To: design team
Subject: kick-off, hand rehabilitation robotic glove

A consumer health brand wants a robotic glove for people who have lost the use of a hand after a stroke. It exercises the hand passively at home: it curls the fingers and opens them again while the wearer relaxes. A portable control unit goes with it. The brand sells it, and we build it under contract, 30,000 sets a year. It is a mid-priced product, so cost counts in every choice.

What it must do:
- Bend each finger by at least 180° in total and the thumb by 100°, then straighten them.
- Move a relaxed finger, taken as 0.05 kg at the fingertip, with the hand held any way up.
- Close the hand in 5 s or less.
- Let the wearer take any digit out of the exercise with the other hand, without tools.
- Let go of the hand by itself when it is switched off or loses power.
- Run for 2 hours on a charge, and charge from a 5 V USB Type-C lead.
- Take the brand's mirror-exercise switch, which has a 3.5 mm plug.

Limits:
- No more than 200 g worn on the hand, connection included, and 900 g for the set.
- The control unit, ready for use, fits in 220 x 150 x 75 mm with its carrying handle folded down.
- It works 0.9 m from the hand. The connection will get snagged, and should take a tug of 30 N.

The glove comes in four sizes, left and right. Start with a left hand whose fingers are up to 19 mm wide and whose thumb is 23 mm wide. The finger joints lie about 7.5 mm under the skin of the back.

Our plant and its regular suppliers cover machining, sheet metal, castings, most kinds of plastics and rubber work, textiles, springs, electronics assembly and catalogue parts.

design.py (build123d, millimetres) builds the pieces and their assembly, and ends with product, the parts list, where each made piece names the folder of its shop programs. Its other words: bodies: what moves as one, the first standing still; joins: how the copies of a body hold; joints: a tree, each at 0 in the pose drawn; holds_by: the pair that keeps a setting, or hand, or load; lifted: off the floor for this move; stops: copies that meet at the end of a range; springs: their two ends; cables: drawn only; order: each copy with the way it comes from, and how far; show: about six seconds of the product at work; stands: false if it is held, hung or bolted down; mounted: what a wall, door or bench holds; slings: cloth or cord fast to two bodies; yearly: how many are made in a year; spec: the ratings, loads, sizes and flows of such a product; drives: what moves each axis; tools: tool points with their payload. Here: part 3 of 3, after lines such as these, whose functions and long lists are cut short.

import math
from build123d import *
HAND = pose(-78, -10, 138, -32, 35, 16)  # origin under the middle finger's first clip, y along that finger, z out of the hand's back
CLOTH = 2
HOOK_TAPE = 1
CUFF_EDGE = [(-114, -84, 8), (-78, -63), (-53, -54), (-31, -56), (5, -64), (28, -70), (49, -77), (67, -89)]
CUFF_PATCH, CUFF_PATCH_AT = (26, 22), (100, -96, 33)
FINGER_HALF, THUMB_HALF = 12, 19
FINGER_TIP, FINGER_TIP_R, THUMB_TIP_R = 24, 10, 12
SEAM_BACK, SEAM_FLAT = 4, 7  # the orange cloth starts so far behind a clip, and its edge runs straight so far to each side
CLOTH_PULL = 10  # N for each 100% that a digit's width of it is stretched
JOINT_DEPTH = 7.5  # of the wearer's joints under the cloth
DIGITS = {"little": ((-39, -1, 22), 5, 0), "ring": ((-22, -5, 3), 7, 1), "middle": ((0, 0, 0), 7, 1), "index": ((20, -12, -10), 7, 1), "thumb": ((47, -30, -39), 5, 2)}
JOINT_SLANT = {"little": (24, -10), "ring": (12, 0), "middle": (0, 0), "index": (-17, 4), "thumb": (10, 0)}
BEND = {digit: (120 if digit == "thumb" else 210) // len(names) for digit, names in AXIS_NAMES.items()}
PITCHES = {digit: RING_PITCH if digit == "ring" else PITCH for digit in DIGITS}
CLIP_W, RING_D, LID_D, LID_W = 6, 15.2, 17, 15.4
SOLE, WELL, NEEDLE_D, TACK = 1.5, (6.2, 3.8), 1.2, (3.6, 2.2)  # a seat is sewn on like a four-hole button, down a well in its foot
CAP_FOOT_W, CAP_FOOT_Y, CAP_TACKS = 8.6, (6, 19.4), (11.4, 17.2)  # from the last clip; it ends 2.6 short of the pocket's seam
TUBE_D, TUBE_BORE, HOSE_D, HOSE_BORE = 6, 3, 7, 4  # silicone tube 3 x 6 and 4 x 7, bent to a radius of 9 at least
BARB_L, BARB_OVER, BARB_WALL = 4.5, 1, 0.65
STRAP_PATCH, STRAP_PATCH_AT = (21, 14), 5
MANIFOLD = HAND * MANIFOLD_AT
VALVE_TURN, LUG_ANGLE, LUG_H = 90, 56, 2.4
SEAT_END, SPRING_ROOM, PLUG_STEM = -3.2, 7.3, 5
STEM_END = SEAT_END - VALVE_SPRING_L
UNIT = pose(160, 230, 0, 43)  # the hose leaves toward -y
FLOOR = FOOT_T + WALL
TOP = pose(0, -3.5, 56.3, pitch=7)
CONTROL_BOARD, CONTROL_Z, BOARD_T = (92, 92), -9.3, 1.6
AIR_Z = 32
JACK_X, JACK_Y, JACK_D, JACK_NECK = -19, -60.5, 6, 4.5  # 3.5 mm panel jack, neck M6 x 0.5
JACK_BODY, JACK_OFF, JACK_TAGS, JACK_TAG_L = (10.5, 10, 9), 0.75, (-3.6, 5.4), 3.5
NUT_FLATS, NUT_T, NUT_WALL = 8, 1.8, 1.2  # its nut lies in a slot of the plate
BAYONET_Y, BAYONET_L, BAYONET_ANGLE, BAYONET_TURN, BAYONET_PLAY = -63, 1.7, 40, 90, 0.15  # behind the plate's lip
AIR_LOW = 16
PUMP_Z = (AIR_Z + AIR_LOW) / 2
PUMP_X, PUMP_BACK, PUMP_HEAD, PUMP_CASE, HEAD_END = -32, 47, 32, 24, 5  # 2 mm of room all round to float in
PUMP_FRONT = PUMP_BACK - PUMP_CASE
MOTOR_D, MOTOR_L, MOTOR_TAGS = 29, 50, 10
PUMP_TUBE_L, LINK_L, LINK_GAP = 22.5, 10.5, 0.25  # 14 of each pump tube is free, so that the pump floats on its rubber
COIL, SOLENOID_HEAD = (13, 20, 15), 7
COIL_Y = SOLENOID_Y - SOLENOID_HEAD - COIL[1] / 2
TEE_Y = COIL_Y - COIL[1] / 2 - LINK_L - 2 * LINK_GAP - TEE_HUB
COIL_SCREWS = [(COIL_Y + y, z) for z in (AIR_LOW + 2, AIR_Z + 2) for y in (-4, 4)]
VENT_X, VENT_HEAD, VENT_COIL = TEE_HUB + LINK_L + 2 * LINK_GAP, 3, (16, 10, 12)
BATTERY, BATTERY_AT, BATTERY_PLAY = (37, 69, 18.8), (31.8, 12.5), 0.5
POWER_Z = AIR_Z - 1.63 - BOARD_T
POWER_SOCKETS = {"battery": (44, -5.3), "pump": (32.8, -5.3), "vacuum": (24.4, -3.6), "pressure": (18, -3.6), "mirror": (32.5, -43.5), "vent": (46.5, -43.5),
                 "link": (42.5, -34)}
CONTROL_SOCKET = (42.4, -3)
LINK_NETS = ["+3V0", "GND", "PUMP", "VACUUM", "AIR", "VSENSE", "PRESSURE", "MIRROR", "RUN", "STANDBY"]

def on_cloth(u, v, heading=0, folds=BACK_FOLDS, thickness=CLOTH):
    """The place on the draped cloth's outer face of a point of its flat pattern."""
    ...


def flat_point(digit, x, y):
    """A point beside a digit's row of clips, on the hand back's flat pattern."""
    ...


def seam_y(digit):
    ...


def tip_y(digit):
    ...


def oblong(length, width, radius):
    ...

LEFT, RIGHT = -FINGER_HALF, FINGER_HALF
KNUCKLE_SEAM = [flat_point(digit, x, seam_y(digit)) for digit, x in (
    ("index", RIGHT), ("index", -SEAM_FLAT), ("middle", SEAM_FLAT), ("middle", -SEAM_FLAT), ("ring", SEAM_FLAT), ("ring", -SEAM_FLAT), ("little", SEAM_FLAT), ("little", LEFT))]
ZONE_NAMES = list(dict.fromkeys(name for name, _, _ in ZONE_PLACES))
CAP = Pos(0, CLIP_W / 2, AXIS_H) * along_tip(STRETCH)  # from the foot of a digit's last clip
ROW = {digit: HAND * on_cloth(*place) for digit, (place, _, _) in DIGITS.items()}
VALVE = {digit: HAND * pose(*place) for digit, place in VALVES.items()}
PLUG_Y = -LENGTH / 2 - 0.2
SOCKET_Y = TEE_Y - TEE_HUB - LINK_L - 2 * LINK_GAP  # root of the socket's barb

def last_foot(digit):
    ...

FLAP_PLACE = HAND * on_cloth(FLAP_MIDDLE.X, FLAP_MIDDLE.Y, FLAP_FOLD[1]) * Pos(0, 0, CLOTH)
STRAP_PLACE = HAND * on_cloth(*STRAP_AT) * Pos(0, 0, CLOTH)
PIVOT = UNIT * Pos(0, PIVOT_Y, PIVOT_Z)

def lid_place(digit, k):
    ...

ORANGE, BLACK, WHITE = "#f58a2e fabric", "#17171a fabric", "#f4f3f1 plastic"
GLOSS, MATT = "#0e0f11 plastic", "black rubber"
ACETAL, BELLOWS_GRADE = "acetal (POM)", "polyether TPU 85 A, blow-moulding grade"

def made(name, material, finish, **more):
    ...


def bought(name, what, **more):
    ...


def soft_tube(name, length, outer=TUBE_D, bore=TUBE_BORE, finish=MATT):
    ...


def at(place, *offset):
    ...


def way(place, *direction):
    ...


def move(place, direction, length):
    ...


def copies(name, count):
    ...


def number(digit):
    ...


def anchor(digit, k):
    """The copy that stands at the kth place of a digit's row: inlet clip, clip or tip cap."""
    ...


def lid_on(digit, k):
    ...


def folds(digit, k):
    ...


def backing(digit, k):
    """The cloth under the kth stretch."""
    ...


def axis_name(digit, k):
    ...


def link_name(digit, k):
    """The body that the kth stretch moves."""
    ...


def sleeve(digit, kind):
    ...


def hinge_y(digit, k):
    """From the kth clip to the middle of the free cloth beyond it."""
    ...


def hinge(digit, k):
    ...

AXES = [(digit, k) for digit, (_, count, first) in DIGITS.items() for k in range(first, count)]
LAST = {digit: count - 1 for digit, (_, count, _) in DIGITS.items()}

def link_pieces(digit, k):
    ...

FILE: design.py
def digit_joins(digit):
    n, name, last = number(digit), digit.capitalize(), LAST[digit]
    joins = [[sleeve(digit, kind), backing(digit, last - back), "sew"] for kind, back in (("pocket", 0), ("pocket", 1), ("band", 1), ("band", 2))]
    for k in range(last + 1):
        joins += [[anchor(digit, k), backing(digit, k), "sew"], [folds(digit, k), anchor(digit, k), "snap"], [folds(digit, k), anchor(digit, k + 1), "snap"]]
        if k >= DIGITS[digit][2]:
            joins.append([backing(digit, k), backing(digit, k - 1), "sew"])
        if k > DIGITS[digit][2] or k == DIGITS[digit][2] == 0:
            joins.append([anchor(digit, k), backing(digit, k - 1), "sew"])
    joins += [[lid_on(digit, k), anchor(digit, k), "snap"] for k in range(last + 2)]
    return joins + [[f"Cap foot-{n}", backing(digit, last), "sew"], [f"Tip cap-{n}", f"Cap foot-{n}", "snap"], [f"Tip plug-{n}", folds(digit, last), "snap"],
                    [f"Inlet nipple-{n}", folds(digit, 0), "press"], [f"Inlet nipple-{n}", anchor(digit, 0), "snap"],
                    [f"Valve retainer-{n}", f"Valve plug-{n}", "press"], [f"{name} feed tube-1", "Distributor-1", "press"],
                    [f"{name} feed tube-1", f"Valve body-{n}", "press"], [f"{name} tube-1", f"Valve body-{n}", "press"], [f"{name} tube-1", f"Inlet nipple-{n}", "press"]]


def put(names, place, direction, travel):
    return {"put": [names] if isinstance(names, str) else names, "from": way(place, *direction), "travel": travel}


UP, DOWN, AHEAD, BEHIND = (0, 0, 1), (0, 0, -1), (0, 1, 0), (0, -1, 0)
CAP_SLIDE = (LID_W + CAP_FOOT_W) / 2 + 0.5


def sewing_steps(digit):
    """The empty seats and the cap's foot are tacked on the flat cloth from above; band and pocket follow, with no cap in the needle's way."""
    row, last = ROW[digit], LAST[digit]
    return [*[put(backing(digit, k), row, UP, 60) for k in range(DIGITS[digit][2], last + 1)],
            put([*[anchor(digit, k) for k in range(last + 1)], f"Cap foot-{number(digit)}"], row, UP, 60),
            put(sleeve(digit, "band"), row, DOWN, 60), put(sleeve(digit, "pocket"), row, DOWN, 60)]


def bellows_steps(digit):
    """When all sewing is done, the cap is slid on, the leak-tested bellows is laid into its seats from the wrist to the tip, and the lids are snapped on."""
    row, last, n = ROW[digit], LAST[digit], number(digit)
    # The stretches come from the mould as one; they are only listed one after the other
    steps = [{"put": [folds(digit, 0)]}, put(f"Inlet nipple-{n}", row, BEHIND, 10), *[put(folds(digit, k), row, AHEAD, 10) for k in range(1, last)]]
    tip = [{"put": [folds(digit, last)]}, put(f"Tip plug-{n}", row * CAP, AHEAD, 10)]
    return [{"put": [f"Tip cap-{n}"], "path": [move(row, (1, 0, 0), CAP_SLIDE), move(row, UP, 60)]},
            {"group": f"{digit} bellows", "steps": steps}, put(f"@{digit} bellows", row, UP, 70), {"group": f"{digit} tip", "steps": tip}, put(f"@{digit} tip", row * CAP, UP, 50),
            put([lid_on(digit, k) for k in range(last + 1)], row, UP, 30), put(lid_on(digit, last + 1), row * CAP, UP, 30)]


def branch_steps(digit):
    """A valve with the tube to its digit, pushed into its feed tube."""
    place, n, name = VALVE[digit], number(digit), digit.capitalize()
    steps = [{"put": [f"Valve body-{n}"]}, put(f"Valve plug-{n}", place, UP, 20), put(f"Valve spring-{n}", place, DOWN, 10),
             put(f"Valve retainer-{n}", place, DOWN, 10), put(f"{name} tube-1", place, AHEAD, 12)]
    return [{"group": f"{digit} branch", "steps": steps}, put(f"@{digit} branch", place, AHEAD, 35)]


WORKING_KPA, PEAK_KPA = 100, 140
# N m about the wearer's joint that a stretch still gives at the end of its range, at those two pressures, net of its folds' own spring
END_TORQUE = {"little": (0.07, 0.129), "ring": (0.11, 0.18), "middle": (0.11, 0.18), "index": (0.11, 0.18), "thumb": (0.071, 0.136)}


def torques(digit, k):
    """Rated and peak: what is left of that for the joint, once the cloth between two tacks is stretched over it."""
    depth = (JOINT_DEPTH + CLOTH / 2) * math.cos(math.radians(JOINT_SLANT[digit][0]))
    free = CAP_TACKS[0] - TACK[1] / 2 if k == LAST[digit] else PITCHES[digit] - TACK[1]
    pull = CLOTH_PULL * math.radians(BEND[digit]) * depth / free
    return {name: round(torque - pull * depth / 1000, 3) for name, torque in zip(("rated", "peak"), END_TORQUE[digit])}


def fist(share, digits=DIGITS):
    return {axis_name(digit, k): round(share * BEND[digit]) for digit, k in AXES if digit in digits}


def air_to(digit):
    return {"of": "air", "bar": PEAK_KPA / 100, "in": at(UNIT, 0, SOCKET_Y + 2, AIR_Z), "out": at(last_foot(digit) * CAP, 0, 0, 0),
            "open": {f"{digit} valve": 0}, "shut": {f"{digit} valve": VALVE_TURN}, "bore": 1.5}


def cable(diameter, finish, points, bodies=None):
    """A wire or thread through those places."""
    spots = [place.position for place in points]
    ways = [(b - a).normalized() for a, b in zip([spots[0], *spots], [*spots[1:], spots[-1]])]
    return {"d": diameter, "finish": finish,
            "through": [[body, [round(v, 2) for v in spot], [round(v, 3) for v in ahead]] for body, spot, ahead in zip(bodies or ["base"] * len(spots), spots, ways)]}


def lead(diameter, colour, *points):
    return cable(diameter, f"{colour} plastic", [UNIT * Pos(point) for point in points])


def into_socket(name, shift, mouth, height):
    """The last two points of a lead that ends in a side-entry socket of the power board."""
    x, y = POWER_SOCKETS[name]
    return [(x + shift, y + mouth + math.copysign(run, mouth), POWER_Z + BOARD_T + height) for run in (3, 0)]


POLES = (("red", 1), ("black", -1))
JACK_BACK = JACK_Y + JACK_BODY[1] + JACK_TAG_L
MOTOR_END = PUMP_FRONT - MOTOR_L - 4
LEADS = [
    *[lead(1.3, colour, (44 + s, 46, FLOOR + BATTERY[2] - 0.8), (44 + s, 42, 27), (44 + s, 20, 30), *into_socket("battery", s, 4.4, 2.8))
      for colour, s in (("red", 2), ("black", 0), ("white", -2))],
    *[lead(1.2, colour, (PUMP_X + s * MOTOR_TAGS, MOTOR_END, PUMP_Z), (PUMP_X + s * MOTOR_TAGS + 1, MOTOR_END - 3, 28), (-20 + 2 * s, -34 + 0.7 * s, 37), (0, -32 + 0.7 * s, 37.6),
           (13 - s, -22, 39), (22 - s, 6 + s, 39), (32 + s, 11 + s, 36.5), *into_socket("pump", s, 4.4, 2.8)) for colour, s in POLES],
    *[lead(0.8, colour, (COIL[0] / 2, COIL_Y + 7 + s, AIR_Z + 3), (11, COIL_Y + 9 + s, AIR_Z + 3), (14, 2 + s, AIR_Z + 3), (21, 7.5 + s, AIR_Z + 2), *into_socket("vacuum", s / 2, 2.6, 1.5))
      for colour, s in POLES],
    *[lead(0.8, colour, (COIL[0] / 2, COIL_Y + 7 + s, AIR_LOW + 3), (9.5, COIL_Y + 7 + s, AIR_LOW + 6), (12, 2 + s, AIR_Z - 7), (15, 6 + s, AIR_Z - 3), *into_socket("pressure", s / 2, 2.6, 1.5))
      for colour, s in POLES],
    *[lead(0.8, colour, (VENT_X + VENT_HEAD + VENT_COIL[0], TEE_Y + s, AIR_LOW + 4), (41, TEE_Y - 2 + s, AIR_LOW + 5), (48 + s / 2, -50, AIR_Z - 8), (47.5 + s / 2, -51.5, AIR_Z - 3),
           *into_socket("vent", -s / 2, -2.6, 1.5)) for colour, s in POLES],
    *[lead(0.8, colour, (JACK_X + tag, JACK_BACK, AIR_Z), (JACK_X + tag + 0.5, JACK_BACK + 1.2 + s / 2, 35), (-8, -47.5 + s / 2, 37.5), (5, -51 + s / 2, 37.5),
           (26, -55 + s / 2, 35.5), *into_socket("mirror", -s / 2, -2.6, 1.5)) for (colour, s), tag in zip(POLES, JACK_TAGS)],
    # The leads between the boards lie in a loop over the battery, long enough to lay the lid beside the unit.
    *[cable(0.7, "grey plastic", [*[UNIT * Pos(POWER_SOCKETS["link"][0] - 4.5 + k, POWER_SOCKETS["link"][1] + y, POWER_Z + BOARD_T + z)
                                    for y, z in ((0.4, 4.3), (1.5, 6.6), (7, 7.8), (32, 7.8), (54, 4), (74, 3.5), (80, 8.5), (74, 13), (56, 12.5))],
                                  *[UNIT * TOP * Pos(CONTROL_SOCKET[0] + x, CONTROL_SOCKET[1] + y + 0.9 * (k - 4.5), CONTROL_Z + z)
                                    for x, y, z in ((6, 7, -5), (8.4, 2, -0.8), (5.2, 0, 1.5), (2.6, 0, 1.5))]]) for k in range(len(LINK_NETS))],
]

THREAD, THREAD_D, HEM = "#b5481a plastic", 0.5, 2


# Where each digit's edge stitching starts on its left and ends on its right; beside a web it curves round under the crotch.
SEAM_ENDS = {"little": ([(LEFT + HEM, 0)], [(RIGHT - HEM, 31), (11.2, 27.5), (14.5, 26.5)]), "ring": ([(LEFT + HEM, 33)], [(RIGHT - HEM, 55)]),
             "middle": ([(-12, 50), (LEFT + HEM, 53)], [(RIGHT - HEM, 51), (11.5, 46.5), (15, 45), (17.5, 45.3)]), "index": ([(LEFT + HEM, 57)], [(RIGHT - HEM, 19)]),
             "thumb": ([(HEM - THUMB_HALF, 47)], [(RIGHT - HEM, 38)])}


def edge_seam(digit):
    """A stretch stitch up one edge of a digit's backing, round its tip and down the other."""
    (start, end), pitch, tip = SEAM_ENDS[digit], PITCHES[digit], tip_y(digit) - HEM
    left, right, radius = start[-1][0], end[0][0], (THUMB_TIP_R if digit == "thumb" else FINGER_TIP_R) - HEM
    rows, bow = [k * pitch for k in range(LAST[digit] + 1)], radius * (1 - math.sqrt(0.5))
    round_tip = [(left, tip - radius), (left + bow, tip - bow), (left + radius, tip), (right - radius, tip), (right - bow, tip - bow), (right, tip - radius)]
    stitches = [*start, *[(left, y) for y in rows if y > start[-1][1] + HEM], *round_tip, *[(right, y) for y in rows[::-1] if y > end[0][1] + HEM], *end]
    links = [link_name(digit, sum(y > k * pitch + hinge_y(digit, k) for k in range(LAST[digit] + 1)) - 1) for _, y in stitches]
    return cable(THREAD_D, THREAD, [ROW[digit] * Pos(x, y, THREAD_D / 2) for x, y in stitches], links)


def zigzag(corners):
    return cable(THREAD_D, THREAD, [HAND * on_cloth(p.X, p.Y + (-1) ** k) * Pos(0, 0, THREAD_D / 2) for k, p in enumerate(spaced(corners, 1.3))])


def spaced(corners, step):
    """Points along a line of corners on the flat cloth."""
    line = Polyline(*[corner[:2] for corner in corners]).wire()
    count = round(line.length / step)
    return [line @ (k / count) for k in range(count + 1)]


BOX_STITCH = oblong(STRAP_PATCH[0] - HEM, STRAP_PATCH[1] - HEM, 0)
SEAMS = [
    *[edge_seam(digit) for digit in DIGITS],
    *[cable(THREAD_D, THREAD, [STRAP_PLACE * Pos(STRAP_PATCH_AT + x, y, (HOOK_TAPE + THREAD_D) / 2) for x, y, _ in side]) for side in zip(BOX_STITCH, BOX_STITCH[1:] + BOX_STITCH[:1])],
    *[zigzag(KNUCKLE_SEAM[n:n + 2]) for n in (1, 3, 5)], zigzag([flat_point("thumb", x, seam_y("thumb")) for x in (LEFT, -SEAM_FLAT)]),
    cable(2 * CLOTH - 1, BLACK, [HAND * on_cloth(p.X, p.Y) * Pos(0, 0, -CLOTH / 2) for p in spaced(CUFF_EDGE[5:], 8)]),  # the cuff's binding
]

PIECES = [
    made("Hand back", "fabric", BLACK), made("Palm strap", "fabric", ORANGE), made("Cuff flap", "fabric", BLACK), made("Cuff patch", "fabric", BLACK), made("Strap patch", "fabric", BLACK),
    *[made(name, "fabric", ORANGE, flexible=True) for name in (*ZONE_NAMES, "Finger pocket", "Finger band", "Thumb pocket", "Thumb band")],
    *[made(name, "LDPE", "#121315 plastic", flexible=True, grade=BELLOWS_GRADE) for name in ("Bellows", "Ring bellows", "Tip bellows")],
    *[made(name, ACETAL, GLOSS) for name in ("Inlet nipple", "Tip plug", "Inlet clip", "Clip", "Clip lid", "Cap foot", "Tip cap", "Hose plug", "Air socket")],
    made("Valve body", "PP", WHITE), made("Valve plug", ACETAL, WHITE), made("Valve retainer", ACETAL, WHITE), made("Valve spring", "stainless steel 304", "stainless steel"),
    *[made(name, "ABS", WHITE) for name in ("Manifold base", "Distributor", "Distributor lid", "Manifold cover", "Lower shell", "Upper shell", "Port plate", "Strap button", "Battery clamp")],
    made("Light mask", "ABS", GLOSS), made("Manifold inlay", "PC", "#1c1e21 plastic"), made("Front panel", "PC", "smoked black plastic"),
    made("Carry strap", "rubber", "#2f2c36 plastic"), made("Pump sleeve", "silicone", MATT), made("Battery pad", "foam", MATT),
    made("Valve bracket", "galvanised steel DX51D", "zinc steel"), made("Touch spring", "spring steel", "nickel"),
    made("Power board", "FR4", "green plastic"), made("Control board", "FR4", "green plastic"),
    *[soft_tube(f"{digit.capitalize()} feed tube", length) for digit, length in zip(DIGITS, (21, 22, 29, 27, 140))],
    *[soft_tube(f"{digit.capitalize()} tube", length) for digit, length in zip(DIGITS, (18, 16, 18, 14, 15))], soft_tube("Hose", 1020, HOSE_D, HOSE_BORE),
    *[soft_tube(name, length, finish="white plastic") for name, length in (("Pump tube", PUMP_TUBE_L), ("Link tube", LINK_L), ("Return tube", 93), ("Sensor tube", 29))],
    bought("Pump", "diaphragm air pump 3.7 V 4.5 W, +140 / -80 kPa, 4 L/min", material="PA6", finish="dark grey plastic", grams=190),
    *[bought(name, f"miniature 3/2 solenoid air valve 3.7 V 0.9 W, normally {rest}", material="steel DC01", finish="zinc steel", grams=22,
             threads=[{"male": False, "d": 2, "pitch": 0.4, "from": [-COIL[0] / 2, y, z - AIR_LOW], "to": [3.5 - COIL[0] / 2, y, z - AIR_LOW]} for y, z in COIL_SCREWS[:2]])
      for name, rest in (("Vacuum solenoid valve", "open"), ("Pressure solenoid valve", "closed"))],
    bought("Vent solenoid valve", "miniature solenoid vent valve 3.7 V 0.4 W, normally open, lifts at 140 kPa", material="steel DC01", finish="zinc steel", grams=10),
    *[bought(name, f"barbed {name.lower()} for 3 mm tube", material="PP", finish="white plastic") for name in ("Tee", "Cross")],
    bought("Battery", "lithium-ion pack 1S2P 18650, 3.7 V 4 Ah, with protection board and thermistor", material="PVC", finish="blue plastic", grams=95),
    bought("Pressure sensor", "barbed gauge pressure sensor, -100 to 200 kPa, 3 V analogue output", material="PA6", finish="black plastic", grams=1),
    bought("Mirror jack", "3.5 mm mono panel jack with an M6 x 0.5 neck", material="PA6", finish="nickel", grams=1.2,
           threads=[{"male": True, "d": JACK_D, "pitch": 0.5, "from": [0, 0, 0], "to": [0, -JACK_NECK, 0]}]),
    bought("Mirror jack nut", "panel nut M6 x 0.5, 8 across flats", material="brass C360", finish="nickel",
           threads=[{"male": False, "d": JACK_D, "pitch": 0.5, "from": [0, 0, 0], "to": [0, -NUT_T, 0]}]),
    bought("O-ring", "ORING 4.5x1.5", material="rubber NBR"), bought("Foot", "self-adhesive rubber foot 8 x 2.2", material="rubber", finish=MATT),
    bought("Pump grommet", "rubber grommet for a 6 mm hole, 6 x 4, 1.5 mm panel", material="rubber", finish=MATT, flexible=True),
    bought("Pump spacer", "brass spacer tube 3.1 x 4, 5 long", material="brass C260", finish="brass"),
    bought("Pump washer", "ISO7093 M3 large washer 3.2 x 9 x 0.8", material="mild steel S235", finish="zinc steel"), bought("Button clip", "DIN6799 5"),
    bought("Coil screw", "ISO7045 M2x3"),  # with a thread-locking patch
    bought("Pump screw", "TAPPING 2.9x13"), *[bought(name, "TAPPING 2.9x9.5") for name in ("Shell screw", "Clamp screw", "Power board screw")],
    bought("Bracket screw", "TAPPING 2.9x8"),
    *[bought(name, "TAPPING 2.2x6.5") for name in ("Manifold screw", "Socket screw", "Control board screw")],
]

GLOVE_STEPS = [
    {"put": ["Hand back-1"]}, put("Cuff patch-1", HAND * on_cloth(*CUFF_PATCH_AT), DOWN, 5), put("Cuff flap-1", FLAP_PLACE, UP, 40), put("Manifold base-1", MANIFOLD, UP, 40),
    {"group": "strap", "steps": [{"put": ["Palm strap-1"]}, put("Strap patch-1", STRAP_PLACE, DOWN, 10)]},
    *[step for digit in DIGITS for step in sewing_steps(digit)], {"put": ["@strap"], "in_place": "wound"}, *[step for digit in DIGITS for step in bellows_steps(digit)],
    {"group": "distributor", "steps": [
        {"put": ["Distributor-1"]}, put("Distributor lid-1", MANIFOLD, UP, 10),
        *[put(f"{digit.capitalize()} feed tube-1", MANIFOLD, BEHIND if digit == "thumb" else AHEAD, 15) for digit in DIGITS], put("Hose-1", MANIFOLD, BEHIND, 15),
        *[step for digit in DIGITS for step in branch_steps(digit)]]},
    {"put": ["@distributor"], "path": [move(MANIFOLD, UP, 1.6), move(MANIFOLD, BEHIND, BARB_L + 1), move(MANIFOLD, UP, 90)]},
    {"put": ["Manifold cover-1"], "path": [move(MANIFOLD, UP, 2.5), move(MANIFOLD, BEHIND, 4), move(MANIFOLD, UP, 60)]},
    put(copies("Manifold screw", 2), MANIFOLD, DOWN, 15), put("Manifold inlay-1", MANIFOLD, UP, 10),
]
UNIT_STEPS = [
    {"put": ["Lower shell-1"]}, put("Carry strap-1", UNIT, AHEAD, 90),
    *[step for k, side in enumerate((-1, 1)) for step in (put(f"Strap button-{k + 1}", UNIT, (side, 0, 0), 15), put(f"Button clip-{k + 1}", UNIT, UP, 30))],
    {"group": "pump", "steps": [{"put": ["Pump-1"]}, put("Pump sleeve-1", UNIT, BEHIND, 50), put(copies("Pump grommet", 3), UNIT, UP, 30),
                                put(copies("Pump spacer", 3), UNIT, UP, 30), put(copies("Pump tube", 2), UNIT, BEHIND, 15)]},
    put("@pump", UNIT, UP, 50), put(copies("Pump washer", 3), UNIT, UP, 50), put(copies("Pump screw", 3), UNIT, UP, 50),
    {"group": "air set", "steps": [
        {"put": ["Valve bracket-1"]}, put(["Vacuum solenoid valve-1", "Pressure solenoid valve-1"], UNIT, (1, 0, 0), 20), put(copies("Coil screw", 4), UNIT, (-1, 0, 0), 10),
        put(copies("Link tube", 2), UNIT, BEHIND, 15), put(["Cross-1", "Tee-1"], UNIT, BEHIND, 15), put("Return tube-1", UNIT, (-1, 0, 0), 15),
        put("Link tube-3", UNIT, BEHIND, 15), put("Link tube-4", UNIT, (1, 0, 0), 15), put("Vent solenoid valve-1", UNIT, (1, 0, 0), 20),
        {"group": "port plate", "steps": [{"put": ["Port plate-1"]}, put("Air socket-1", UNIT, AHEAD, 20), put(copies("Socket screw", 2), UNIT, AHEAD, 20),
                                          put("Mirror jack nut-1", UNIT, UP, 15), put("Mirror jack-1", UNIT, AHEAD, 20)]},
        put("@port plate", UNIT, BEHIND, 30)]},
    # The two pump tubes bend up to their barbs while the set hangs over its notch and dowel.
    put("@air set", UNIT, UP, 50), put(copies("Bracket screw", 3), UNIT, UP, 50),
    put("Battery-1", UNIT, UP, 50), {"group": "clamp", "steps": [{"put": ["Battery clamp-1"]}, put("Battery pad-1", UNIT, DOWN, 20)]},
    put("@clamp", UNIT, UP, 40), put(copies("Clamp screw", 2), UNIT, UP, 40),
    {"group": "power board", "steps": [{"put": ["Power board-1"]}, put("Pressure sensor-1", UNIT, UP, 15)]},
    {"put": ["@power board"], "path": [move(UNIT, AHEAD, 2.5), move(UNIT, UP, 30)]}, put(copies("Power board screw", 3), UNIT, UP, 30),
    {"put": ["Sensor tube-1"], "path": [move(UNIT, (1, -1, 0), BARB_L), move(UNIT, UP, 20)]},
    {"group": "lid", "steps": [
        {"put": ["Upper shell-1"]}, put("Light mask-1", UNIT * TOP, DOWN, 30),
        {"group": "control board", "steps": [{"put": ["Control board-1"]}, put(copies("Touch spring", 6), UNIT * TOP, UP, 15)]},
        put("@control board", UNIT * TOP, DOWN, 30), put(copies("Control board screw", 4), UNIT * TOP, DOWN, 30), put("Front panel-1", UNIT * TOP, UP, 10)]},
    put("@lid", UNIT, UP, 40), put(copies("Shell screw", 4), UNIT, DOWN, 50), put(copies("Foot", 4), UNIT, DOWN, 10),
    {"group": "plug", "steps": [{"put": ["Hose plug-1"]}, {"put": ["O-ring-1"], "in_place": "opened"}]},
    {**put("@plug", UNIT, BEHIND, 20), "turn": {"at": at(UNIT, 0, PLUG_Y, AIR_Z), "axis": way(UNIT, *AHEAD), "angle": -BAYONET_TURN}},
]

product = {
    "name": "Hand rehabilitation robot glove with pump unit",
    "yearly": 30000,
    "pieces": {name: entry for piece in PIECES for name, entry in piece.items()},
    # Glove and pump unit move freely at the two ends of the hose; here they are one base
    "bodies": {"base": ["Hand back-1"], **{link_name(*axis): link_pieces(*axis) for axis in AXES},
               **{f"{digit} valve plug": [f"Valve plug-{number(digit)}", f"Valve retainer-{number(digit)}"] for digit in DIGITS}, "carry strap": ["Carry strap-1"]},
    # Tubes are stretched over barbs, and can be pulled off; each is listed as pressed
    "joins": [
        *[join for digit in DIGITS for join in digit_joins(digit)],
        # The strap's free end and the cuff's tab close by their hook patches, anywhere on the loop cloth; only their seams are listed
        ["Cuff patch-1", "Hand back-1", "sew"], ["Cuff flap-1", "Hand back-1", "sew"], ["Palm strap-1", "Hand back-1", "sew"], ["Strap patch-1", "Palm strap-1", "sew"],
        ["Manifold base-1", "Hand back-1", "sew"], ["Distributor lid-1", "Distributor-1", "weld"], ["Manifold inlay-1", "Manifold cover-1", "glue"],
        # The hose plug is held by its bayonet and comes out by hand; only the squeeze of its O-ring is listed
        ["Hose-1", "Distributor-1", "press"], ["Hose-1", "Hose plug-1", "press"], ["O-ring-1", "Hose plug-1", "press"], ["O-ring-1", "Air socket-1", "press"],
        ["Front panel-1", "Upper shell-1", "glue"],
        ["Pump sleeve-1", "Pump-1", "press"], ["Battery pad-1", "Battery clamp-1", "glue"], ["Pressure sensor-1", "Power board-1", "solder"],
        *[[spring, "Control board-1", "solder"] for spring in copies("Touch spring", 6)], *[[foot, "Lower shell-1", "glue"] for foot in copies("Foot", 4)],
        *[[hose, f"{end}-1", "press"] for hose, ends in {
            "Pump tube-1": ("Pump", "Vacuum solenoid valve"), "Pump tube-2": ("Pump", "Pressure solenoid valve"), "Link tube-1": ("Vacuum solenoid valve", "Cross"),
            "Link tube-2": ("Pressure solenoid valve", "Tee"), "Link tube-3": ("Cross", "Air socket"), "Link tube-4": ("Tee", "Vent solenoid valve"),
            "Return tube-1": ("Cross", "Tee"), "Sensor tube-1": ("Cross", "Pressure sensor")}.items() for end in ends],
    ],
    "joints": [
        # The cloth bends and stretches all along a digit, over the wearer's own joints
        *[hinge(*axis) for axis in AXES],
        *[{"name": f"{digit} valve", "type": "hinge", "on": "base", "moves": f"{digit} valve plug", "at": at(place), "axis": way(place, *DOWN), "range": [0, VALVE_TURN],
           "holds_by": [f"Valve plug-{number(digit)}", f"Valve body-{number(digit)}"]} for digit, place in VALVE.items()],
        # The strap swings over the top one way and, with the unit lifted, under it the other.
        {"name": "carry strap", "type": "hinge", "on": "base", "moves": "carry strap", "at": at(PIVOT), "axis": way(PIVOT, 1, 0, 0), "range": [-142, 144], "lifted": True,
         "holds_by": ["Carry strap-1", "Strap button-1"]},
    ],
    "stops": [{"joint": f"{digit} valve", "at": end, "between": [f"Valve plug-{number(digit)}", f"Valve body-{number(digit)}"]} for digit in DIGITS for end in (0, VALVE_TURN)],
    "springs": [
        *[{"copy": f"Valve spring-{number(digit)}", "from": [f"{digit} valve plug", at(place, 0, 0, STEM_END)], "to": ["base", at(place, 0, 0, SEAT_END)]}
          for digit, place in VALVE.items()],
        # A stretch of bellows is elastic from clip to clip: the air lengthens it, and its folds draw it back to its moulded length.
        *[{"copy": folds(digit, k), "from": [link_name(digit, k - 1), at(lid_place(digit, k))], "to": [link_name(digit, k), at(lid_place(digit, k + 1))]} for digit, k in AXES],
    ],
    # Pockets and bands are cloth sewn to two links.
    "slings": [
        *[[sleeve(digit, "pocket"), link_name(digit, last - 1), link_name(digit, last)] for digit, last in LAST.items()],
        *[[sleeve(digit, "band"), link_name(digit, last - 2), link_name(digit, last - 1)] for digit, last in LAST.items()],
    ],
    # The controller reads the pressure sensor, and ends a closing stroke at 100 kPa and an opening one at 55 kPa of vacuum
    # One pressure feeds every stretch, and the controller can't move one alone; each is listed as a drive of its own
    "drives": [{"joint": axis_name(digit, k), "by": [folds(digit, k), backing(digit, k)], **torques(digit, k), "speed": 12} for digit, k in AXES],
    # No payload is rated: the load is the wearer's finger, estimated.
    "tools": [{"on": anchor(digit, last + 1), "at": at(last_foot(digit), 0, FINGER_TIP - 4, -8), "payload_kg": 0.05} for digit, last in LAST.items()],
    # Rails: VBUS 5 V 2 A from USB-C to the charger (0.8 A); the pack's 3.7 V through a 2 A resetting fuse and the main switch Q4 to VSYS;
    # 3 V 50 mA from the regulator on VSYS. With Q4 off only the power key's chip is fed, 60 uA through 1 kilohm.
    # Pump, 1.2 A: VSYS, a 1.5 A fuse, switch Q1, socket J3, two leads. Vacuum and pressure valves, 0.25 A each: VSYS, a 0.75 A fuse, Q2 and Q3, J4 and J5,
    # two leads each. Vent valve, 0.11 A: straight from that fuse, J8, two leads. Pack and its thermistor: BT1, three leads. Mirror jack: J6, two leads.
    # The pressure sensor is soldered to the power board. Keys, digits and lamps sit on the control board, which ten leads tie to J7.
    # Stop: the power key has a toggling touch chip of its own, which works Q4 past the controller, and switches off after an hour by itself.
    # Whenever VSYS is gone the vent valve stands open, and lets pressure or vacuum out of the glove.
    "cables": LEADS + SEAMS,  # the seams are stitches and the cuff's binding, drawn as cords
    # The leads are plugged in before the lid goes on, the battery's last. The plug goes into the unit before it goes into its hose
    "order": [{"group": "glove", "steps": GLOVE_STEPS}, *UNIT_STEPS, put("@glove", UNIT, BEHIND, 30)],
    "show": [
        {"move": fist(0.7), "seconds": 1.5}, {"move": fist(0), "seconds": 1.2},
        {"move": {f"{digit} valve": VALVE_TURN for digit in ("little", "ring", "middle")}, "seconds": 0.6},
        {"move": fist(0.6, ("index", "thumb")), "seconds": 1.2}, {"move": fist(0), "seconds": 1},
        {"move": {f"{digit} valve": 0 for digit in DIGITS}, "seconds": 0.5},
    ],
    "spec": {"grams": 780, "volts": 3.7, "watts": 5.9, "run_hours": 2, "flows": [air_to(digit) for digit in DIGITS]},
    "stands": False,
    "mounted": ["Hand back-1"],
}
